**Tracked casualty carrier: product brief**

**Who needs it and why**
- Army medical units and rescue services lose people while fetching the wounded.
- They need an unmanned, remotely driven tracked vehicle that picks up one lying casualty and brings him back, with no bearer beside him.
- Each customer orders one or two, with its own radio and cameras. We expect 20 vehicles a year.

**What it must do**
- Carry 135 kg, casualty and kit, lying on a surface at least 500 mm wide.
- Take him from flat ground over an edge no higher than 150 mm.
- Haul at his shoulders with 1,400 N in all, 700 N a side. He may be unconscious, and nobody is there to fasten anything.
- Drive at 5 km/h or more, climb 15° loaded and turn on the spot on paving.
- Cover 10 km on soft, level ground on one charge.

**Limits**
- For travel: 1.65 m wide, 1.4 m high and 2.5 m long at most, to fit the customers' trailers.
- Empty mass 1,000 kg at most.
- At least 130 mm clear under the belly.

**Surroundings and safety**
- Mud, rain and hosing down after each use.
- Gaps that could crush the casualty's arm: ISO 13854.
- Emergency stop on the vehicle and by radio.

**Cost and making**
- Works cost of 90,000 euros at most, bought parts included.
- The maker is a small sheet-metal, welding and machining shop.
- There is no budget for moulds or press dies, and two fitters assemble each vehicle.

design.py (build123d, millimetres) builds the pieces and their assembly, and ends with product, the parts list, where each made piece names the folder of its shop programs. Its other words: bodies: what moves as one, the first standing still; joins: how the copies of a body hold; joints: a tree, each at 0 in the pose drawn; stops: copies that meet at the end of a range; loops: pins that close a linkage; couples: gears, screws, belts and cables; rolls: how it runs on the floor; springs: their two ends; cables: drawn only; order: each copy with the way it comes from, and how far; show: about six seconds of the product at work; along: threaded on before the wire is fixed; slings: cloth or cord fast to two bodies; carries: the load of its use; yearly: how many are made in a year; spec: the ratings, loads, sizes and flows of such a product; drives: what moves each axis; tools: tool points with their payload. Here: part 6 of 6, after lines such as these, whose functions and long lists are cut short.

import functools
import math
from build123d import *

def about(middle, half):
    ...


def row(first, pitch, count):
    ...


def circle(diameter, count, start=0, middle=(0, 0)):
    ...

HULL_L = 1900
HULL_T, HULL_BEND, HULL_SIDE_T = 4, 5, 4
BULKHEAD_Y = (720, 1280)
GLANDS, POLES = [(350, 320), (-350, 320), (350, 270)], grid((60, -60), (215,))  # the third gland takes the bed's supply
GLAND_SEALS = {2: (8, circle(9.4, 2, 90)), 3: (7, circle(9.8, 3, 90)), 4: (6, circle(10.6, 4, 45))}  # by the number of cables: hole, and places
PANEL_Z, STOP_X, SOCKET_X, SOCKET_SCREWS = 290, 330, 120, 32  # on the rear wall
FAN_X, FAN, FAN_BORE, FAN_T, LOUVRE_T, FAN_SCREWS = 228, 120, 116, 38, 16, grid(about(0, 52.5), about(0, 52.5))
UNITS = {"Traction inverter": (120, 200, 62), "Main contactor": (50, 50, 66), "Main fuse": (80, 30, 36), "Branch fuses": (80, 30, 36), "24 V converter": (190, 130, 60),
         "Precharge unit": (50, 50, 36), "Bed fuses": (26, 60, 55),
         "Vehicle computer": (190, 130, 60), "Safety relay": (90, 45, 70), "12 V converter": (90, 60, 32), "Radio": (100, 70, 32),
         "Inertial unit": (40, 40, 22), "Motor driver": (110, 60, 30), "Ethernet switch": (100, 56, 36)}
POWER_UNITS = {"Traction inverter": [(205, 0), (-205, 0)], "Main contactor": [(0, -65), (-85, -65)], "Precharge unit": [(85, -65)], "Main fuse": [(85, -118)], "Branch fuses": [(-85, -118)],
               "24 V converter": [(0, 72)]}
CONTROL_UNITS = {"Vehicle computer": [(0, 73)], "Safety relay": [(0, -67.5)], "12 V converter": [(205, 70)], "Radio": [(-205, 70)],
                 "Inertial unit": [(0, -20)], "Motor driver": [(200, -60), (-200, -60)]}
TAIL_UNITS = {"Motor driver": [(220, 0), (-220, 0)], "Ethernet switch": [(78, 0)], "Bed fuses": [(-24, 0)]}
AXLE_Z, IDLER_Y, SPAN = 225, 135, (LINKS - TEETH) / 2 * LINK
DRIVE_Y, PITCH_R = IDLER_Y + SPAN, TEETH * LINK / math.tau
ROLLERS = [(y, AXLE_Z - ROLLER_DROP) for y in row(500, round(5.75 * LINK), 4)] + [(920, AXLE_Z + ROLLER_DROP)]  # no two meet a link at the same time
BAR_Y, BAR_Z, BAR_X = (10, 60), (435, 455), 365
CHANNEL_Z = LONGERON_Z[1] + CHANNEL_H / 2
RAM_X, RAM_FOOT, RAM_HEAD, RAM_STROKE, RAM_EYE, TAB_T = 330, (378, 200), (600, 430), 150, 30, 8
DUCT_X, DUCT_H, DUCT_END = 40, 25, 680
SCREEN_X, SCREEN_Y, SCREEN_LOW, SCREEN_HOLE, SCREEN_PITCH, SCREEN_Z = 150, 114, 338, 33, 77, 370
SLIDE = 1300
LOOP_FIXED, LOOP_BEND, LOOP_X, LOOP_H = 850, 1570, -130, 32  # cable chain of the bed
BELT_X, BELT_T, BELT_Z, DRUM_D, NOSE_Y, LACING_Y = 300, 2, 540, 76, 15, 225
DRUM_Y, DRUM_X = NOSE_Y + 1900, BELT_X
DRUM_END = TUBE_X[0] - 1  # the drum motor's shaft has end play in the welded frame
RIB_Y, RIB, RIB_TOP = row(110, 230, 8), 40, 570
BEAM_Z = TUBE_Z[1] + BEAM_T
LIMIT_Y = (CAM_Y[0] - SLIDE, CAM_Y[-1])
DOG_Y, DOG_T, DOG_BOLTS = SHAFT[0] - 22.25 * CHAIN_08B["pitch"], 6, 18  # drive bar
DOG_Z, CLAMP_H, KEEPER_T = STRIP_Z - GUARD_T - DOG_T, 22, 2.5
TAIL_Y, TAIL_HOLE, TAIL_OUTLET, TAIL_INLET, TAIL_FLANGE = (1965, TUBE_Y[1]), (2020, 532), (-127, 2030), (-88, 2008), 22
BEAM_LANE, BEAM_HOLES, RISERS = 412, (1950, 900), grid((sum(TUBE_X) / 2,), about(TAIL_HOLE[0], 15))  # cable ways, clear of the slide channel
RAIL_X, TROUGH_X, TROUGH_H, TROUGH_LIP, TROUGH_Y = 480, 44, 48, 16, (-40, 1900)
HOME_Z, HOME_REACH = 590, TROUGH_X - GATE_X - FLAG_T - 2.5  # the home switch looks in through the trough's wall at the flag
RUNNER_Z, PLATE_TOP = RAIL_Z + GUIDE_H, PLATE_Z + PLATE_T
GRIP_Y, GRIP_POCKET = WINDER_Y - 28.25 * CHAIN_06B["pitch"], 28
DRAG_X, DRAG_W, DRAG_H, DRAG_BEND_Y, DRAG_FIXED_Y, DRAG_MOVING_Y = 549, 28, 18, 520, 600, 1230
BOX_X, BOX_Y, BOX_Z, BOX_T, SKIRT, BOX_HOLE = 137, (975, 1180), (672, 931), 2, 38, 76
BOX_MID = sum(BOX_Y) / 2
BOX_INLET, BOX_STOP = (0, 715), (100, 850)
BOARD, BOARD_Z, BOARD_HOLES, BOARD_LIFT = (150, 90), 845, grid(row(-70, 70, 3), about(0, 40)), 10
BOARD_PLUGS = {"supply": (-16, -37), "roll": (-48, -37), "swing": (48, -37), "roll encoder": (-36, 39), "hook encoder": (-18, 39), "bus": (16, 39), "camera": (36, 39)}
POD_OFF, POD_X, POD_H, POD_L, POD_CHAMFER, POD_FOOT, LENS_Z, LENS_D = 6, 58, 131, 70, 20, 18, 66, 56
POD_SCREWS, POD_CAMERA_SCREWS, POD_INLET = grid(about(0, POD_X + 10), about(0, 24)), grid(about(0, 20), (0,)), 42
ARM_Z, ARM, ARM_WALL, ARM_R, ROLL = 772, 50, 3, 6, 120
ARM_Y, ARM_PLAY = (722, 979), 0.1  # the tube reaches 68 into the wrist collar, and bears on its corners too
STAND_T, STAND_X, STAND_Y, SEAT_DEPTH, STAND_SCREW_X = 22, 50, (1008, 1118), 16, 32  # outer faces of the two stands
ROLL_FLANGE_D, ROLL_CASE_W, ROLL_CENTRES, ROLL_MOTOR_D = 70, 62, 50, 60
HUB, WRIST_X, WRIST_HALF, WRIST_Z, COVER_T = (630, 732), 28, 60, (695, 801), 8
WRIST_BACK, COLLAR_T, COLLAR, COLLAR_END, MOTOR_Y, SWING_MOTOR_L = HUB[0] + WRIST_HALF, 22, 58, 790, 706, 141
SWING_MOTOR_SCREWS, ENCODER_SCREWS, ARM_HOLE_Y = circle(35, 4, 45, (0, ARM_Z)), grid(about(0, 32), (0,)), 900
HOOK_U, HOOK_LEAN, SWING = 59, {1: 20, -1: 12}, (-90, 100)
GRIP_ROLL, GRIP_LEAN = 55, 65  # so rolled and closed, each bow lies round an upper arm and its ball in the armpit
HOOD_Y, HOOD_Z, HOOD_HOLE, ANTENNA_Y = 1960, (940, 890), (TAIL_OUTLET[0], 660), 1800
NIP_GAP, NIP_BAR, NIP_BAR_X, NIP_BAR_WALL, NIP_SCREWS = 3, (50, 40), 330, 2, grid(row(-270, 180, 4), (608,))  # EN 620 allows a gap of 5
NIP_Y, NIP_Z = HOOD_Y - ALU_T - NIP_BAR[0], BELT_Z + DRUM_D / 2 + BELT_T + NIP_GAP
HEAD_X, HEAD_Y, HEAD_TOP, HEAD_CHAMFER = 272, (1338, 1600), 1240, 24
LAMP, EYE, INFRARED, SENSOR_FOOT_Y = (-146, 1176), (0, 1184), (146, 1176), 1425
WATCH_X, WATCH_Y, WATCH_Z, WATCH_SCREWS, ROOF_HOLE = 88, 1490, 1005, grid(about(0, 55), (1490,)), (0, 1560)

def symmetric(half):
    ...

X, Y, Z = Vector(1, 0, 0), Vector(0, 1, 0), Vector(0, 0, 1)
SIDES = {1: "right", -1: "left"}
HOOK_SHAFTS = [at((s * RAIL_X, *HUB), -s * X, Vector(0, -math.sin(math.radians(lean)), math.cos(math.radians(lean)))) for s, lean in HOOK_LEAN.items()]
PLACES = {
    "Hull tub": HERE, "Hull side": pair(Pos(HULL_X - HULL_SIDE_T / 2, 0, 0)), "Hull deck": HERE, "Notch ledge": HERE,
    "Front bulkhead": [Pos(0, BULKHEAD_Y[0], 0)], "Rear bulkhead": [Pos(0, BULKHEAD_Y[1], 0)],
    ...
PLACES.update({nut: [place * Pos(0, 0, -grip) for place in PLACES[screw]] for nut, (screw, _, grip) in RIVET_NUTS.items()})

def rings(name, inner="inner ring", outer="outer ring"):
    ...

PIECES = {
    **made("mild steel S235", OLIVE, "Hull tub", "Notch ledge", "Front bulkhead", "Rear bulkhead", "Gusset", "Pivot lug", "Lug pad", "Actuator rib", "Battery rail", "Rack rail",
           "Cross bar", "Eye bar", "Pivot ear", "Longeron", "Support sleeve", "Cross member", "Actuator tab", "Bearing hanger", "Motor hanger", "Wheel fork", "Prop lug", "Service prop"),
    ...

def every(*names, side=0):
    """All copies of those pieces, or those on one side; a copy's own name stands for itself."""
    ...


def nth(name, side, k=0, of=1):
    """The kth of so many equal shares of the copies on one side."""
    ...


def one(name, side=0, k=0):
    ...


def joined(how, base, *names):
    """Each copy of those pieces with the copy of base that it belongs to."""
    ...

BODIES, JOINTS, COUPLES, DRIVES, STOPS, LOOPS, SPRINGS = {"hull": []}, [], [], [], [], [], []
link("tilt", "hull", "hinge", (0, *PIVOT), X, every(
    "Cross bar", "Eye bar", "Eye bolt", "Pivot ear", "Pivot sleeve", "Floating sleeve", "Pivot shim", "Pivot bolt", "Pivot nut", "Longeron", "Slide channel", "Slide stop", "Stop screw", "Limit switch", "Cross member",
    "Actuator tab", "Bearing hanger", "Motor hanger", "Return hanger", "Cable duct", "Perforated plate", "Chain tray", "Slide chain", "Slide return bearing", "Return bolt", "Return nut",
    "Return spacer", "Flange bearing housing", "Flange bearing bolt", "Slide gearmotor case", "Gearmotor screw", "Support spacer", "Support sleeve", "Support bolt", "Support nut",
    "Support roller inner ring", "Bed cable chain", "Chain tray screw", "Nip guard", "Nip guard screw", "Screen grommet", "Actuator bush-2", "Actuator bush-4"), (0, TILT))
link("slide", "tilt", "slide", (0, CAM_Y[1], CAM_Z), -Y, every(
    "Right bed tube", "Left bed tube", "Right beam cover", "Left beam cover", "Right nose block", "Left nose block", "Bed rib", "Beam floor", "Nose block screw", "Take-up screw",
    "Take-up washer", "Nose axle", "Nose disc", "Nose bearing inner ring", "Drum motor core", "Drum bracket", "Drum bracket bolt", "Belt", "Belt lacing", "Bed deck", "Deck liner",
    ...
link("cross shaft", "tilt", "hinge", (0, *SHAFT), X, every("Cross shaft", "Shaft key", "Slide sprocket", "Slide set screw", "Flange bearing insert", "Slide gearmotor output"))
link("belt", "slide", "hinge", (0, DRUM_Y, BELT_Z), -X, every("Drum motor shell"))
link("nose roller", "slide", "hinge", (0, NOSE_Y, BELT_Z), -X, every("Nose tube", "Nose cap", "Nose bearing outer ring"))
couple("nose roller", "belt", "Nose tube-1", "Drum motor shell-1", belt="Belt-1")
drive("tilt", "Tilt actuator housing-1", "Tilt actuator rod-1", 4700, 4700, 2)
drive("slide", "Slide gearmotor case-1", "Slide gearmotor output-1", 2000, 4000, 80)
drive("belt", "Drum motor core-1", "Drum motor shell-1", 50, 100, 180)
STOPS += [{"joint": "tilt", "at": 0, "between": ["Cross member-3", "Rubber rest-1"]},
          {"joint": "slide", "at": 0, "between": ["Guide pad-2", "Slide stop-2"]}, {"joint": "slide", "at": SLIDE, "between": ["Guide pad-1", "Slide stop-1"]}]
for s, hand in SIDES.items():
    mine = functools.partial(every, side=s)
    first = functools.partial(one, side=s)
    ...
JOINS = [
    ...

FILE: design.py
    *joined("press", "Idler", "Idler seal"), *joined("press", "Track roller", "Roller seal"), *joined("press", "Roll shaft", "Arm seal"),
    *([one("Actuator bush", s, k), one(host, s), "press"] for s in SIDES for k, host in enumerate(("Actuator rib", "Actuator tab"))),
    *joined("press", "Idler", "Idler bearing outer ring"), *joined("press", "Idler axle", "Idler bearing inner ring"),
    *joined("press", "Track roller", "Roller bearing outer ring"), *joined("press", "Roller axle", "Roller bearing inner ring"),
    *joined("press", "Nose wheel", "Wheel bearing outer ring"), *joined("press", "Wheel axle", "Wheel bearing inner ring"), *joined("press", "Nose cap", "Nose bearing outer ring"),
    *joined("press", "Pivot lug", "Pivot bush"), *joined("press", "Bearing stand", "Roll bearing cup"), *joined("press", "Wrist cover", "Hook bearing outer ring"),
    *joined("press", "Wrist housing", "Collar dowel", "Worm bearing outer ring"), *joined("press", "Worm", "Worm bearing inner ring"),
    *joined("press", "Traction motor stator", "V-ring"),
    *joined("press", "Traction motor rotor", "Hub gear sun shaft"),  # a spline
    *([one("Hook seal", s), one("Wrist cover", s), "press"] for s in SIDES),
    *joined("glue", "Hull side", "Stub flange"),  # flange sealant round the bolts, which do the holding
    *joined("glue", "Belt", "Belt lacing"),  # its hooks are clinched through the belt

    # Rivet nuts are upset behind the sheet with a pulling tool
    *(pair_ for host, nut in (("Hull deck", "Hatch"), ("Hull tub", "Socket"), ("Power plate", "Power unit"), ("Control plate", "Control unit"), ("Tail tray", "Tail unit"),
                              ("Tail tray", "Tail lid"), ("Box back", "Box"), ("Box lid", "Pod"), ("Camera bracket", "Bracket"), ("Chain tray", "Chain tray"),
                              ("Cross member-4", "Nip guard"), ("Sensor tray", "Sensor box"), ("Nip bar", "Nip bar"), ("Box lid", "Lid top"), ("Pod shell", "Pod side"))
      for pair_ in joined("crimp", host, f"{nut} nut")),
    *([nut, f"Bed rib-{k % len(RIB_Y) + 1}", "crimp"] for k, nut in enumerate(every("Deck nut"))),
    *([nut, f"{hand.title()} bed tube-1", "crimp"] for s, hand in SIDES.items() for nut in every("Strip nut", "Pad nut", side=s)),
    *([nut, f"{hand.title()} beam cover-1", "crimp"] for s, hand in SIDES.items() for nut in every("Canopy nut", side=-s)),
    *([nut, one(host, s), "crimp"] for s in SIDES for k, host in enumerate(("Box front", "Box back")) for nut in nth("Box lid nut", s, k, 2)),
]


# ---------------------------------------------------------------- order of assembly
def put(names, way=Z, travel=300, side=0, **more):
    """One step; way is where the copies come from, as on the right side."""
    names = [names] if isinstance(names, str) else names
    mirrored = lambda v: [v.X * (side or 1), v.Y, v.Z]
    route = {"path": [mirrored(v) for v in way if v.length]} if isinstance(way, tuple) else {"from": mirrored(way), "travel": travel}
    return [{"put": every(*names, side=side), **route, **more}]


def fit(*names, travel=100, side=0, sign=1):
    """Screws, nuts and rings go on along their own axes; one step for each direction."""
    steps = []
    for name in names:
        ways = {}
        for copy in every(name, side=side):
            piece, number = copy.rsplit("-", 1)
            ways.setdefault(tuple(round(sign * c, 4) + 0 for c in Plane(PLACES[piece][int(number) - 1]).z_dir), []).append(copy)
        steps += [{"put": group_, "from": [*way], "travel": travel} for way, group_ in ways.items()]
    return steps


def bearing(name, side=0, among=None, travel=100, sign=1, parts=("inner ring", "outer ring")):
    inner, outer = rings(name, *parts)
    return [{**step, "put": step["put"] + [copy.replace(inner, outer) for copy in step["put"]]} for step in fit(*(among or [inner]), travel=travel, side=side, sign=sign)]


def group(name, *steps):
    return [{"group": name, "steps": [step for some in steps for step in some]}]


def built(name, way, travel, *steps, side=0):
    """A group that is built aside and then put in."""
    return group(name, *steps) + put(f"@{name}", way, travel, side)


def wound(*names, side=0):
    return [{"put": [copy], "in_place": "wound"} for copy in every(*names, side=side)]


def sided(s):
    return SIDES[s], *(functools.partial(step, side=s) for step in (put, fit, built, one))


def running_gear(s):
    hand, p, f, b, first = sided(s)
    rollers = [step for k, (_, z) in enumerate(ROLLERS) for step in b(
        f"{hand} roller {k + 1}", Z if z > AXLE_Z else -Z, 200, p(first("Track roller", k=k)), p(first("Roller axle", k=k), X),
        bearing("Roller bearing", among=nth("Roller bearing inner ring", s, k, len(ROLLERS))), *(f(*nth(name, s, k, len(ROLLERS))) for name in ("Roller axle spacer", "Roller seal")))]
    idler = b(f"{hand} idler", -Y, 400, p("Idler"), p("Idler axle", X), bearing("Idler bearing", s), f("Idler axle spacer", "Idler seal"))
    seat = b(f"{hand} spring seat", Y, 300, p("Spring seat"), p("Recoil stop", -Y))
    yoke = b(f"{hand} yoke", -Y, 700, p("Yoke back"), p("Yoke cheek", -Y), p("Recoil spring", Y), seat, p("Tension rod", Y, 400),
             f(first("Tension nut"), first("Tension nut", k=1)), p(first("Tension nut", k=2), Y), idler, f("Yoke guide", "Idler bolt"))
    traction = b(f"{hand} traction drive", X, 600, p(["Hub gear spindle", "Hub gear hub", "Hub gear sun shaft"]),
                 p(["Traction motor stator", "Traction motor rotor", "Traction motor brake", "Traction motor encoder"], -X), f("Motor bolt"), p("V-ring", -X, 400))
    # The rear tension nut is held behind the anchor, and run on as the rod comes through
    # With the idler drawn back the track has 120 of slack: it is hooked on the sprocket, wound on over the idler by turning that, and tensioned
    return p("Seal plate", X) + b(f"{hand} running gear", X, 600, p(first("Frame plate")), p(["Frame spine", "Spring anchor"], X), p("Frame cover", X), p(first("Frame plate", k=1), X),
             p(["Frame stub", "Drive plate"], -X), p(["Stub flange", "Drive rib"], -X), p(nth("Fork rib", s, 0, 2), -X), p(nth("Fork rib", s, 1, 2), X),
             rollers, f("Roller bolt"), p(first("Tension nut", k=3), -Z), yoke,
             traction, f("Spindle bolt"), p("Drive sprocket", X), f("Sprocket bolt"), wound("Track", side=s)) + [
        step for k, (inward, back) in enumerate(((60, 0), (120, 50), (120, -50), (120, 50))) for step in p(nth("Frame bolt", s, k, 4), (-inward * X, back * Y, 400 * Z))]


def hull_electrics():
    power = built("power shelf", Z, 400, put("Power plate"), fit("Power unit nut"), put(list(POWER_UNITS)), fit("Power unit screw"))
    control = built("control shelf", Z, 400, put("Control plate"), fit("Control unit nut"), put([*list(CONTROL_UNITS)[:-1], "Motor driver-1", "Motor driver-2"]), fit("Control unit screw"))
    inside = [step for s, nuts, grommets in ((1, (1, 3), (1, 3, 5)), (-1, (2,), (2, 4))) for step in [
        *put([f"Gland nut-{k}" for k in nuts], (60 * Y, -100 * X, 400 * Z), side=s), *put([f"Grommet-{k}" for k in grommets], (-60 * Y, -30 * X, -30 * X, 400 * Z), side=s),
        *put([one("Stop button body", s), one("Stop button head", s)], Y),
        *(step for part in ("nut", "contacts") for step in put(one(f"Stop button {part}", s), (-50 * Y, -250 * X, -30 * Y, 400 * Z), side=s))]]
    return [*fit("Cable gland-1", "Cable gland-2", "Power gland-1", travel=40), *inside, *put("Fan", (-70 * Y, 400 * Z)), *put("Filter louvre", Y), *fit("Fan screw"),
            *fit("Socket nut", "Isolator", "Charging socket", "Socket screw", "Hatch nut", "Rubber rest"), *(step for s in SIDES for step in put("Rest nut", (-25 * Z, -120 * X, 400 * Z), side=s)),
            *fit("Rubber mount"), *power, *fit("Rack pillar"), *control, *fit("Rack screw"), *put("Battery"), *fit("Battery screw"), *put("Hatch gasket"), *put("Hatch lid"), *fit("Hatch screw")]


def tilt_frame():
    weldment = [*put("Cross bar"), *put("Eye bar", -Y), *put("Pivot ear", -Z), *put("Longeron"), *fit("Support sleeve"), *put("Slide channel"), *put("Cross member", -Z), *put("Actuator tab", -Z),
                *put(["Bearing hanger", "Motor hanger", "Return hanger", "Perforated plate"], -Z), *put(["Cable duct", "Chain tray"]), *fit("Chain tray nut", "Nip guard nut", travel=20),
                *fit("Screen grommet", "Actuator bush-2", "Actuator bush-4", travel=20)]
    slide_drive = [*put(["Slide gearmotor case", "Slide gearmotor output"], -Z), *fit("Gearmotor screw", travel=40), *built("keyed shaft", X, 800, put("Cross shaft"), put("Shaft key-2", Y))]
    for s in SIDES:
        hand, p, f, b, first = sided(s)
        slide_drive += [*p(["Flange bearing housing", "Flange bearing insert"], X, 100), *f("Flange bearing bolt"), *p("Shaft key-1" if s > 0 else "Shaft key-3", Y, 30), *p("Slide sprocket", X, 50),
                        *f("Slide set screw", travel=20), *p("Return spacer", -X, 50), *p(["Slide return sprocket", "Slide return bearing"], -X, 50), *f("Return bolt", "Return nut", travel=50),
                        *p("Support spacer", -X, 50), *p(list(rings("Support roller")), -X, 50), *f("Support bolt", "Support nut")]
    stops = [[step for s in SIDES for step in put(one("Slide stop", s, k), way, side=s) + fit(*nth("Stop screw", s, k, 2))] for k, way in enumerate(((-20.5 * Y, 400 * X), Y))]
    return built("tilt frame", Z, 400, weldment, slide_drive, fit("Eye bolt", "Limit switch"), stops[1], put("Bed cable chain"), fit("Chain tray screw"), bed(), stops[0],
                 put("Slide clamp", -Z), wound("Slide chain"), *(put("Chain keeper", (-8 * Z, -45 * X, -300 * Z), side=s) for s in SIDES), fit("Slide clamp screw", "Bed chain screw"),
                 *(put("Nip guard", (40 * X, -300 * Z), side=s) for s in SIDES), *(put(one("Nip guard screw", s, k), (-150 * Y, -300 * Z), side=s) for s in SIDES for k in (0, 1)))


def bed():
    weldment = [*put("Right bed tube"), *put(["Bed rib", "Tail tray"], -X), *put("Left bed tube", -X), *put("Beam floor"), *put("Tail ledge"), *put(["Right beam cover", "Left beam cover"]),
                *fit("Deck nut", "Strip nut", "Pad nut", "Canopy nut", "Tail unit nut", "Tail lid nut"), *fit("Tube grommet", "Beam grommet", travel=20),
                *(step for k in (0, 1) for step in put([one("Riser grommet", s, k) for s in SIDES], (-15 * Z, 200 * Y)))]
    drum = built("drum", Z, 300, put(["Drum motor shell", "Drum motor core"]), *(put("Drum bracket", X, side=s) for s in SIDES))
    nose = built("nose", -Y, 300, put("Nose tube"), fit("Nose cap"), put("Nose axle", X, 800), bearing("Nose bearing"), fit("Nose disc"), put("Right nose block", X), put("Left nose block", -X))
    steps = [*weldment, *fit("Bed roller spacer"), *bearing("Bed roller"), *fit("Bed roller sleeve", "Bed roller bolt", "Bed roller nut"), *drum, *fit("Drum bracket bolt", "Guide pad", "Pad sleeve", "Pad screw"),
             *put("Bed deck"), *put("Deck liner"), *fit("Deck screw"), *nose, *fit("Nose block screw", "Take-up washer", "Take-up screw"), *wound("Belt"), *put("Belt lacing"),
             *put(["Right wear strip", "Left wear strip"], -Z), *fit("Strip screw"), *put("Bottom guard", -Z), *fit("Guard screw"), *put("Drive bar", -Z), *fit("Drive bar screw"),
             *fit("Cable gland-3", "Power gland-2", "Gland nut-4", "Gland nut-5"), *put(["Motor driver-3", "Motor driver-4", "Ethernet switch", "Bed fuses"]), *fit("Tail unit screw"),
             *put("Tail gasket"), *built("tail lid", Z, 300, put("Tail lid"), fit("Lid gland", "Gland nut-6")), *fit("Tail lid screw"), *put("Wheel fork", -Z), *fit("Fork screw")]
    for s in SIDES:
        hand, p, f, b, first = sided(s)
        steps += [*b(f"{hand} nose wheel", -Z, 200, p("Nose wheel"), p("Wheel axle", X), bearing("Wheel bearing", s), f("Wheel axle spacer")), *p(first("Wheel screw"), X, 30), *p(first("Wheel screw", k=1), -X, 30)]
    return built("bed", -Y, 2300, steps)


def rail(s):
    hand, p, f, b, first = sided(s)
    return [*p("Rail trough"), *p("Profile rail"), *f("Rail screw"),
            *b(f"{hand} runner", Y, 1000, p("Runner"), p(["Rail block", "Carriage clamp"], -Z), f("Runner screw", "Carriage clamp screw")), *p("Rail bumper"), *f("Bumper screw"),
            *f("Home switch", travel=30), *p(["Carriage gearmotor case", "Carriage gearmotor shaft"], -Z, 46), *f("Carriage motor screw"), *p("Carriage sprocket"), *f("Carriage set screw"),
            *f(first("Pulley washer")), *p(["Carriage return sprocket", "Carriage return bearing"]), *f("Pulley screw"), *f(first("Pulley washer", k=1), "Pulley nut", travel=30),
            *wound("Carriage chain", side=s),
            *b(f"{hand} keeper", Z, 100, p("Carriage keeper"), p("Home flag", X)), *f("Keeper screw"), *p("Winder guard"), *f("Winder guard screw")]


def wrist(s):
    hand, p, f, b, first = sided(s)
    covers = [b(f"{hand} wrist cover {k + 1}", X, 100, p(first("Wrist cover", k=k)), bearing("Hook bearing", among=[first("Hook bearing inner ring", k=k)]), [] if k else f("Hook seal")) for k in (0, 1)]
    hook = b(f"{hand} hook", -X, 200, p("Hook shaft"), f("Hook", travel=60), f("Hook ball"), covers[0], p("Hook key", Plane(HOOK_SHAFTS[s < 0]).x_dir), p("Worm wheel", X))
    worm = b(f"{hand} worm", Y, 200, p("Worm"), bearing("Worm bearing", s, sign=-1))
    collar = b(f"{hand} collar", Y, 200, p("Wrist collar"), p(["Swing gearmotor case", "Swing gearmotor shaft"], Y), f("Swing motor screw"))
    return b(f"{hand} wrist", -Y, 300, p("Wrist housing"), worm, hook, covers[1], f("Cover screw", travel=20), f("Hook washer", "Hook screw"), p("Hook encoder", X), f("Encoder screw"),
             f("Collar dowel"), collar, f("Collar screw")) + f("Arm screw", travel=15)


def carriage(s):
    hand, p, f, b, first = sided(s)
    stands = [p(first("Bearing stand", k=k), -Y) + f(first("Roll bearing cup", k=k)) for k in (0, 1)]
    arm = b(f"{hand} arm", -Y, 300, p("Roll shaft"), p("Arm tube", -Y), f("Arm grommet"), p("Arm seal", Y), p(first("Roll bearing cone"), Y, 200), p("Roll key"))
    roll = b(f"{hand} roll unit", Z, 400, stands[1], p(["Roll gearmotor case", "Roll gearmotor output"], -Y), f("Roll motor screw"), stands[0], arm, f(first("Roll bearing cone", k=1), "Shaft nut"))
    pod = b(f"{hand} pod", Z, 200, p("Pod shell"), p("Pod front", -Y), p("Pod back", Y), f("Pod side nut", "Pod side screw"))
    lid = b(f"{hand} lid", Z, 200, p("Box lid"), f("Pod nut", "Lid top nut", "Lid top screw", first("Box grommet", k=1)), p(["Pod camera", "Pod camera lens"]), f("Pod camera screw"), pod, f("Pod screw"))
    front = b(f"{hand} box front", -Y, 500, p("Box front"), f(*nth("Box lid nut", s, 0, 2)))
    button = p([first("Stop button body", k=1), first("Stop button head", k=1)], Y) + p(first("Stop button nut", k=1), -Y) + p(first("Stop button contacts", k=1), -Y)
    return b(f"{hand} carriage", Z, 500, p("Carriage plate"), p("Box spacer"), p("Box back"), f("Box foot screw", "Box nut", *nth("Box lid nut", s, 1, 2), first("Box grommet"), "Board pillar", "Pillar screw"),
             button, f("Blanking plug"), p("Stand gasket"), p("Hook driver board", -Y), f("Board screw"), roll, f("Stand screw"), front, f("Box screw"), lid, f("Box lid screw"),
             wrist(s)) + f("Plate screw") + p("Carriage cable chain", X) + f("Beam chain screw", "Carriage chain screw")


def canopy():
    tray = built("sensor tray", Z, 300, put("Sensor tray"), fit("Sensor box nut", travel=30))
    cover = built("sensor box", Z, 300, put("Sensor box wall"), put("Sensor box back", Y), put("Sensor box top"))
    lamps = [step for parts in (["Work lamp", "Work lamp reflector"], ["Main camera", "Main camera lens"], ["Infrared lamp", "Infrared lamp face"]) for step in put(parts)]
    return built("canopy", Z, 800, put("Canopy"), put("Canopy rim", -Y), put("Hood", Y, 500), put("Grommet-6", Y), put("Grommet-7"), fit("Antenna", "Gland nut-7"), tray,
                 built("nip bar", -Z, 100, put("Nip bar"), fit("Nip bar nut"), put("Safety edge", -Y)), fit("Nip bar screw"),
                 lamps, fit("Sensor screw", "Sensor nut"),
                 built("camera bracket", -Z, 300, put("Camera bracket"), fit("Bracket nut")), fit("Bracket screw"), put(["Casualty camera", "Casualty camera window"], -Z), fit("Casualty camera screw"), cover, fit("Sensor box screw")) + fit("Canopy screw")


ORDER = [*put("Hull tub"), *put("Hull side-1", X), *put("Hull side-2", -X), *put("Actuator rib", (100 * Y, 300 * Z)),
         *put(["Front bulkhead", "Rear bulkhead", "Notch ledge", "Battery rail", "Rack rail"]),
         *put(["Gusset-1", "Gusset-2"], (200 * Y, 400 * Z)), *put(["Gusset-3", "Gusset-4"]), *put("Hull deck"),
         *put(["Lug pad", "Prop lug"]), *put("Pivot lug"), *fit("Nose washer", "Nose nut", "Pivot bush", "Pivot sleeve", "Floating sleeve", "Actuator bush-1", "Actuator bush-3", travel=40),
         *put("Service prop"), *fit("Prop bolt", "Prop nut", travel=60),
         *running_gear(1), *running_gear(-1), *hull_electrics(),
         *put(["Tilt actuator housing", "Tilt actuator rod"]), *fit("Actuator bolt-1", "Actuator bolt-3", travel=60),
         *(step for s in SIDES for step in put(one("Actuator nut", s), (17 * X, 400 * Z), side=s)), *tilt_frame(), *put("Pivot shim", -Y), *fit("Pivot bolt"), *fit("Pivot nut", travel=25),
         *(step for s in SIDES for step in put(one("Actuator bolt", s, 1), (-120 * X, -25 * Z, -800 * Y), side=s)
           + put(one("Actuator nut", s, 1), (17 * X, -60 * Y, -160 * X, -25 * Z, -800 * Y), side=s)),
         *(step for s in SIDES for step in rail(s) + carriage(s)), *canopy()]


# ---------------------------------------------------------------- cables
def cable(d, colour, *way):
    """A cable through corners that are rounded to four diameters; a body's name holds for the corners after it."""
    stops = []
    for item in way:
        body = item if isinstance(item, str) else body
        stops += [] if isinstance(item, str) else [(body, Vector(item))]
    runs = [b - a for (_, a), (_, b) in zip(stops, stops[1:])]
    cuts = [0, *(4 * d * math.tan(math.radians(a.get_angle(b)) / 2) for a, b in zip(runs, runs[1:])), 0]
    shrink = [min(1, 0.98 * run.length / max(a + b, 1)) for run, a, b in zip(runs, cuts, cuts[1:])]
    cuts = [cut_ * min(shrink[max(k - 1, 0):k + 1]) for k, cut_ in enumerate(cuts)]
    through = [[body, [round(c, 2) for c in point + sign * cuts[k + end] * run.normalized()], [round(c, 4) for c in run.normalized()]]
               for k, run in enumerate(runs) for end, sign in ((0, 1), (1, -1)) for body, point in [stops[k + end]]]
    return {"d": d, "finish": f"{colour} rubber", "through": [p for p, before in zip(through, [None] + through) if p != before]}


def flip(s, *way):
    return [item if isinstance(item, str) else (s * item[0], *item[1:]) for item in way]


def to_front(gland, cables, hole):
    """Through the rear bulkhead's grommet and one hole of the front bulkhead's gland."""
    x, z = (a + b for a, b in zip(GLANDS[gland], GLAND_SEALS[cables][1][hole]))
    return [(x, BULKHEAD_Y[1] + 55, z), (x, BULKHEAD_Y[0] - 70, z)]


def to_duct(place):
    """Out of the perforated plate, round the tilt axis and up into the duct, as one of six cables."""
    (x, z), lane = circle(17.6, 6, 15, (SCREEN_PITCH, SCREEN_Z))[place], (20, -7, -15, -24, 2, 11)[place]
    level = BAR_Z[1] + DUCT_H / 2
    return [(x, 420, z - 60), (x, 178, z - 45), "tilt", (x, SCREEN_Y + 15, z), (x, 68, z), (lane, 74, level), (lane, DUCT_END + 20, level)]


def to_tail(dx, dz, gland, cables, hole):
    """Through the bed's cable chain, under the guard and up through a gland into the tail box."""
    z, (x, y) = (DOG_Z + BAR_Z[1] + 1.5) / 2 + dz, (a + b for a, b in zip(gland, GLAND_SEALS[cables][1][hole]))
    r = dx - LOOP_X / 2
    bend = [(LOOP_X / 2 + u * r, LOOP_BEND + v * r, z) for u, v in symmetric([(1, 0.41), (0.41, 1)])]
    return [(dx, LOOP_FIXED - 60, z), (dx, LOOP_FIXED, z), "slide", *bend, (LOOP_X - dx, DOG_Y - 70 + dx, z), (dx - 185, DOG_Y - 70 + dx, z),
            (dx - 185, y - 120, z), (x, y, z), (x, y, 532), (x, y, 555)]


def to_hood(hole, low=545):
    """Up through the tail lid's gland and in through the hood's grommet."""
    dx, dy = GLAND_SEALS[4][1][hole]
    x, y, z = TAIL_OUTLET[0] + dx, TAIL_OUTLET[1] + dy, HOOD_HOLE[1] + dy
    return [(x, y, low), (x, y, z), (x, 1925 - dy, z)]


def to_beam(riser, dx, dy):
    """From the tail box through the bed tube and up into the beam, whose cover leads it over the slide channel."""
    (x, y), z, lane = RISERS[riser], TAIL_HOLE[1] + dx, lambda off: about(TAIL_HOLE[0], off)[riser] + dy
    return [(290, lane(6), z), (x - dx - 3, lane(2), z - 1), (x - dx - 2, lane(19), BEAM_Z + 9), (BEAM_LANE - dx, y + 3 * dy - 10, 590 + dy)]


def under_beam(dx, dy):
    """Along the beam, down through its floor and out to the carriage's cable chain."""
    x, y = BEAM_LANE + dx, BEAM_HOLES[1] + dy
    return [(x, y + 60, 600 + dy / 2), (x, y, 590), (x, y, 546), (445, y - 10, 546)]


def in_drag_chain(hand, dx, inlet):
    x, low, top = DRAG_X + dx, BEAM_Z + DRAG_H / 2, PLATE_TOP + DRAG_H / 2
    bend = [(x, DRAG_BEND_Y - ahead, z) for ahead, z in ((15, low), (36, low + 21), (36, top - 21), (15, top))]
    return [(x, 760, 552), (x, 680, low), *bend[:2], f"{hand} carriage", *bend[2:], (x, 1295, top),
            *((RAIL_X + inlet[0], y, BOX_INLET[1] + inlet[1]) for y in (1260, 1142))]


def to_pod(dy):
    x, y = RAIL_X + POD_OFF, BOX_MID + dy
    return [(x - POD_INLET, y, 895), (x - POD_INLET, y, BOX_Z[1] + 30), (x - 28, y, BOX_Z[1] + 30)]


# A cable of several cores is drawn as one line, and ends on its unit's face for the plug
# 48 V: battery, 300 A on 50 mm2, through the main fuse and the isolator; two contactors in series then feed both inverters (150 A each) and the 24 V converter.
# The first contactor closes without load; the precharge unit bridges the second through 22 ohm (2.3 A), and lets it close once the link is within 5% of the battery.
# The fuse block gives the charging socket 63 A from the battery and the 12 V converter 10 A from behind the isolator; both return by its minus bar.
# 24 V, 100 A, behind the contactors: 30 A on 4 mm2 to each of motor drivers 1 and 2, and 100 A on two cores of 16 mm2 to the bed's fuses. These give driver 3 50 A on 6 mm2,
# driver 4 25 A on 4 mm2 and each hook driver board 20 A on 2.5 mm2. The bed draws 54 A with all its motors at their rating, and 96 A with all at their peak.
# The 24 V converter works both ways: what slide and belt give back while they run downhill goes into the battery.
# 12 V, 20 A, ahead of the contactors: computer, radio, inertial unit, safety relay, Ethernet switch, lamps, cameras and both fans.
# The fans draw 150 m3/h through the rear bay, which carries off its 1.1 kW of loss at full power with a rise of 23 K.
# Any of the four stop buttons, or the radio's own stop contacts, opens the safety relay: the contactors drop, every drive is dead and the brakes close.
# The relay resets only if both contactors' mirror contacts report them open. The safety edge goes to the stop inputs of drivers 3 and 4.
# Inverter 1, 2: traction motor (75 A, 150 A peak, three cores of 25 mm2), its brake and its encoder. Motor driver 1: slide motor (13 A), brake, encoder and limit switches.
# Motor driver 2: both tilt actuators (12 A each) and their position and load sensors. Motor driver 3: drum motor and right carriage motor (10 A, 20 A peak each).
# Motor driver 4: left carriage motor. Brakes, encoders and home switches go to their motor's driver.
# Hook driver board: roll and swing motor (6 A, 9 A peak each), their encoders, and the pod camera's supply. All drivers share one CAN bus.
BOARD_Y = BOX_Y[1] - BOX_T - BOARD_LIFT - 1.6
ROLL_MOTOR_BACK = STAND_Y[1] - STAND_T - (ROLL_CASE_W - ROLL_MOTOR_D) / 2
CABLES = [
    cable(13, "red", "hull", (60, 1233, 215), (60, 1300, 215), (60, 1357, 208)),  # battery to main fuse
    cable(13, "red", "hull", (118, 1387, 200), (122, 1680, 200), (-110, 1770, PANEL_Z), (-110, HULL_L - 40, PANEL_Z)),  # main fuse to isolator
    cable(13, "red", "hull", (-130, HULL_L - 40, PANEL_Z), (-130, 1790, PANEL_Z), (-122, 1650, 205), (-122, 1500, 205), (-95, 1450, 205)),  # isolator to contactor
    cable(13, "red", "hull", (-60, 1425, 230), (-25, 1425, 230)),  # contactor to contactor
    cable(13, "red", "hull", (25, 1425, 230), (145, 1425, 230)), cable(13, "red", "hull", (-5, 1450, 228), (-40, 1474, 228), (-145, 1474, 228)),  # contactor to inverters
    cable(13, "black", "hull", (-60, 1233, 215), (-60, 1335, 215), (-170, 1335, 215), (-170, 1390, 215)),  # battery minus to inverters
    cable(13, "black", "hull", (-230, 1390, 195), (-230, 1335, 195), (230, 1335, 195), (230, 1390, 195)),
    cable(8, "black", "hull", (-156, 1390, 198), (-156, 1364, 198), (-125, 1364, 198)),  # minus stud to the fuse block's minus bar
    *(cable(4, "red", "hull", (25, y, 205), (60, y, 205)) for y in about(1425, 13)),  # precharge, across the second contactor
    cable(4, "black", "hull", (45, 1440, 300), (90, 1440, 300), (90, 1440, 218)),  # its control
    cable(8, "red", "hull", (15, 1450, 200), (15, 1497, 200)), cable(8, "black", "hull", (-145, 1560, 222), (-95, 1560, 222)),  # 24 V converter
    cable(6, "red", "hull", (-85, 1400, 205), (-85, 1387, 205)),  # first contactor's input to the fuse block
    cable(6, "black", "hull", (-50, 1365, 218), (-50, 1365, 252), (-50, 1325, 252), (325, 1325, 252), (325, 1560, 290), (250, 1560, 290)),  # 12 V converter
    cable(13, "orange", "hull", (SOCKET_X, HULL_L - 40, PANEL_Z), (SOCKET_X, 1790, PANEL_Z), (-124, 1680, 256), (-124, 1440, 256), (-114, 1372, 258), (-114, 1372, 218)),  # charging socket
    cable(8, "red", "hull", (-45, 1372, 207), (45, 1372, 207)),  # fuse block to the main fuse
    cable(6, "black", "hull", (160, 1560, 285), (95, 1560, 285)), cable(6, "green", "hull", (-155, 1560, 285), (-95, 1560, 285)),  # computer's supply, radio
    cable(4, "green", "hull", (0, 1490, 282), (0, 1498, 282)), cable(5, "black", "hull", (0, 1445, 305), (0, 1498, 305)),  # inertial unit, safety relay
    cable(5, "yellow", "hull", (-175, 1525, 295), (-175, 1478, 310), (-30, 1478, 310), (-30, 1445, 310)),  # radio's stop contacts to the safety relay
    cable(7, "white", "hull", (230, 1400, 285), (230, 1360, 285), (280, 1345, 325), *to_front(0, 3, 0), *to_duct(0), (60, 800, 462), (60, 1704.6, 462)),  # slide motor
    *(cable(8, "black", "hull", (95, 1602, z), (392, 1602, z), (392, 1440, z + 40), *to_front(2, 2, k), *to_duct(place), *to_tail(dx, -3.5, TAIL_INLET, 2, k), (-37, TAIL_INLET[1] + dx, 555))
      for k, z, place, dx in ((0, 235, 5, 4.7), (1, 225.6, 4, -4.7))),  # 24 V to the bed, plus and minus
    cable(6, "green", "hull", (95, 1595, 318), (350, 1595, 318), *to_front(0, 3, 2), *to_duct(1), *to_tail(8, 4.5, TAIL_OUTLET, 3, 2),
          (-70, 2068, 554), (20, 2068, 554), (45, 2030, 564), (45, 2030, 541)),  # 12 V, CAN and Ethernet
    cable(6, "white", "hull", (45, 1432, 333), (345, 1432, 333), *to_front(0, 3, 1), *to_duct(3), *to_tail(-8, 4.5, TAIL_OUTLET, 3, 1), (-37, 2028, 552)),  # stop circuit to the bed
    cable(6, "black", "hull", (-255, 1560, 290), (-350, 1560, 320), *to_front(1, 3, 0), *to_duct(2), *to_tail(0, 4.5, TAIL_OUTLET, 3, 0), *to_hood(0, 570),
          (-123, 1921, 850), (0, 1795, 850), (0, 1798.5, 903.6)),  # antenna
    cable(4, "black", "tilt", (170, 1738, 416), (170, 1738, 392), (410, 1738, 392), (410, LIMIT_Y[1], 480), (410, LIMIT_Y[1], CHANNEL_Z - 6)),  # limit switches
    cable(4, "black", "tilt", (416, LIMIT_Y[1], CHANNEL_Z - 6), (416, LIMIT_Y[1], 490), (404, LIMIT_Y[1] - 80, 490), (404, LIMIT_Y[0] + 80, 490), (416, LIMIT_Y[0], 490), (416, LIMIT_Y[0], CHANNEL_Z - 6)),
    cable(11, "black", "slide", (-11, 1998, 520), (25, 1980, 520), (130, 1980, 520), (165, 2000, 520)),  # bed's fuses to driver 3
    cable(10, "black", "slide", (-37, 2042, 518), (-75, 2060, 518), (-135, 2060, 518), (-165, 2042, 518)),  # and to driver 4
    cable(7, "black", "slide", (275, 2021, 524), (342, 2021, 524), (342, DRUM_Y + 30, 548), (342, DRUM_Y, BELT_Z + 3), (DRUM_END, DRUM_Y, BELT_Z)),  # drum motor
    cable(6, "black", "slide", (70, 1992, 535), (30, 1975, 538), (-123, 1975, 545), *to_hood(3), (-123, 1929, 865), (0, 1590, 918), (*ROOF_HOLE, 1000), (*ROOF_HOLE, EYE[1]),
          (0, HEAD_Y[0] + 67.5, EYE[1])),  # main camera and lamps
    cable(5, "black", "slide", (-42, 1375, 1180), (LAMP[0] + 49, 1375, 1180)), cable(5, "black", "slide", (42, 1375, INFRARED[1]), (INFRARED[0] - 45, 1375, INFRARED[1])),
    cable(5, "green", "slide", (45, 1992, 535), (20, 1982, 538), (-131, 1982, 539), *to_hood(2), (-131, 1929, 865), (-30, 1590, 918), (-30, 1570, WATCH_Z), (-30, WATCH_Y + 30, WATCH_Z)),  # casualty camera
    cable(5, "yellow", "slide", (-165, 2034, 531), *to_hood(1), (-131, NIP_Y - 6, 664), (-131, NIP_Y - 6, NIP_Z + NIP_BAR[1])),  # safety edge
]
for s, hand in SIDES.items():
    own = lambda d, colour, *way: cable(d, colour, *flip(s, *way))
    plug = lambda name: [(RAIL_X + s * BOARD_PLUGS[name][0], y, BOARD_Z + BOARD_PLUGS[name][1]) for y in (BOARD_Y, BOARD_Y - 24)]
    fuses, switch = (s * TAIL_UNITS[name][0][0] + UNITS[name][0] / 2 for name in ("Bed fuses", "Ethernet switch"))  # their faces on this side
    CABLES += [
        *(own(10, "orange", "hull", (265, 1547 - step, 205), (348 + step, 1547 - step, 205), (348 + step, DRIVE_Y - 58.7, 205)) for step in row(-13, 13, 3)),  # traction motor
        own(5, "black", "hull", (240, 1590, 215), (240, DRIVE_Y - 60.2, 215)), own(5, "green", "hull", (205, 1590, 215), (205, DRIVE_Y - 33.5, 215)),  # its brake and encoder
        own(5, "black", "hull", (STOP_X, HULL_L - 47, PANEL_Z), (STOP_X, 1815, PANEL_Z), (120, 1815, 325), (120, 1410, 325), (45, 1410, 325)),  # stop button
        cable(4, "black", "hull", (45 * s, 1422, 290), (100 * s, 1422, 290), *([(100, 1412, 242), (25, 1412, 242)] if s > 0 else [(-100, 1422, 248)])),  # contactor's coil and mirror contact
        cable(4, "black", "hull", (205 + 20 * s, 1590, 290), (205 + 20 * s, 1800, 305), (s * FAN_X, 1825, 305), (s * FAN_X, HULL_L - HULL_T - FAN_T + 1 + s, 305)),  # fan
        own(10, "black", "hull", (60, 1497, 210), (100, 1460, 212), (100, 1452, 285), (145, 1448, 285)),  # 24 V to the motor driver
        own(5, "green", "hull", (95, 1508, 285), (170, 1508, 285), (170, 1460, 285)), own(5, "green", "hull", (190, 1400, 285), (190, 1330, 285), (190, 1330, 222), (190, 1390, 222)),  # CAN
        cable(7, "black", "hull", (-255, 1430 - 8 * s, 285), (-350 + 4 * s, 1430 - 8 * s, 317), *to_front(1, 3, 2 if s > 0 else 1), (s * 250, 560, 245), f"{hand} actuator", (s * 260, 416, 240),
              (s * (RAM_X - 28), 416, 240)),  # tilt actuator
        own(7, "black", "slide", (275, 2027, 530), *to_beam(1, 1, 0), (BEAM_LANE + 4, BEAM_HOLES[0], 594), (BEAM_LANE + 4, BEAM_HOLES[0], 535),
            (RAIL_X - 30.5, BEAM_HOLES[0], 535)),  # carriage motor
        own(4, "black", "slide", (275, 2034, 524), *to_beam(1, -3, 6), (BEAM_LANE - 4, BEAM_HOLES[0] - 6, 590), (BEAM_LANE, BEAM_HOLES[0] - 7, 555), (430, BEAM_HOLES[0] - 12, 555),
            (430, 1720, 555), (562, GRIP_Y + 30, 555), (562, GRIP_Y, HOME_Z), (RAIL_X + TROUGH_X + 22, GRIP_Y, HOME_Z)),  # home switch
        own(9, "black", "slide", (fuses, 2040, 545), (fuses + 35, 2060, 545), (180, 2060, 545), (268, 2016, 548), *to_beam(0, -4, -1), *under_beam(4, 0), *in_drag_chain(hand, -5, (-3, 0)),
            *plug("supply")[::-1]),  # hook driver board
        own(5, "green", "slide", (switch - 12, 2048, 534), (switch - 12, 2067, 534), (290, 2067, 532), *to_beam(0, 1, -6), *under_beam(-4, -3), *in_drag_chain(hand, 2.5, (4, 2.8)),
            (RAIL_X - 62, 1135, 800), *to_pod(4)),  # pod camera's Ethernet
        own(4, "black", "slide", (fuses, 2044, 530), (fuses + 25, 2056, 528), (284, 2056, 528), *to_beam(0, -1, 3), *under_beam(-4, 4), *in_drag_chain(hand, 7.5, (4, -2.8)),
            (RAIL_X + BOX_STOP[0], 1112, 780), (RAIL_X + BOX_STOP[0], 1112, BOX_STOP[1]), (RAIL_X + BOX_STOP[0], BOX_Y[1] - 47, BOX_STOP[1])),  # box's stop button
        own(4, "green", f"{hand} carriage", *plug("supply"), *plug("bus")[::-1]),  # the CAN pair of the board's cable
        own(5, "black", f"{hand} carriage", *plug("roll"), (RAIL_X + ROLL_CENTRES, 1125, 850), (RAIL_X + ROLL_CENTRES, ROLL_MOTOR_BACK, 850)),  # roll motor
        own(4, "green", f"{hand} carriage", *plug("roll encoder"), (RAIL_X + ROLL_CENTRES, 1120, 875), (RAIL_X + ROLL_CENTRES, ROLL_MOTOR_BACK, 875)),  # its encoder
        own(5, "green", f"{hand} carriage", *plug("camera"), (RAIL_X + POD_OFF, 1125, 905), *to_pod(-2)),  # pod camera's supply
        own(5, "black", f"{hand} carriage", *plug("swing"), (RAIL_X - 3, 1149, ARM_Z), f"{hand} arm", (RAIL_X - 3, ARM_Y[1], ARM_Z),
            (RAIL_X - 3, MOTOR_Y + SWING_MOTOR_L, ARM_Z)),  # swing motor
        own(4, "green", f"{hand} carriage", *plug("hook encoder"), (RAIL_X + 3, 1149, ARM_Z), f"{hand} arm", (RAIL_X + 3, ARM_HOLE_Y, ARM_Z),
            (RAIL_X, ARM_HOLE_Y, 730), (RAIL_X + 46, 800, HUB[1]), (RAIL_X + 46, HUB[0] + 24, HUB[1])),  # hook encoder
    ]

both = lambda joint, value: {f"{hand} {joint}": value for hand in SIDES.values()}
hooks = lambda lean: {f"{hand} hook": lean - HOOK_LEAN[s] for s, hand in SIDES.items()}
product = {
    "name": "Tracked casualty evacuation vehicle", "yearly": 20, "pieces": PIECES, "bodies": BODIES, "joins": JOINS, "joints": JOINTS, "stops": STOPS, "loops": LOOPS,
    "couples": COUPLES, "springs": SPRINGS,
    "slings": [["Bed cable chain-1", "tilt", "slide"], *([one("Carriage cable chain", s), "slide", f"{hand} carriage"] for s, hand in SIDES.items())],
    "rolls": {"along": [0, -1, 0], "wheels": [[f"{hand} track", one("Drive sprocket", s)] for s, hand in SIDES.items()]},
    "drives": DRIVES, "order": ORDER, "cables": CABLES,
    # The two hooks raise the shoulders, a third of the casualty
    "tools": [{"on": "Deck liner-1", "at": [0, 950, BELT_Z + DRUM_D / 2], "payload_kg": 135}, *({"on": one("Hook ball", s), "at": [*one_place.position], "payload_kg": 22.5}
                                                                                         for s, one_place in zip(SIDES, PLACES["Hook ball"]))],
    "carries": [{"on": ["Deck liner-1"], "newtons": 1350}],
    "show": [{"light": True, "seconds": 0.3}, {"move": {"roll": 400}, "seconds": 1}, {"move": {"slide": SLIDE}, "seconds": 1.2}, {"move": {"tilt": 19.5, **hooks(-20)}, "seconds": 1},
             {"move": {**both("carriage", 700), **both("arm", GRIP_ROLL)}, "seconds": 1.2}, {"move": hooks(GRIP_LEAN), "seconds": 0.8},
             {"move": {**both("carriage", 0), "belt": 1130}, "seconds": 1.4}, {"move": {**both("hook", 0), "belt": 2600}, "seconds": 1},
             {"move": {"tilt": 0, **both("arm", 0)}, "seconds": 0.9}, {"move": {"slide": 0}, "seconds": 1}],
    "spec": {"grams": 750000, "loads": [{"on": hook, "newtons": 700, "way": [0, -1, 0]} for hook in every("Hook")]},
}
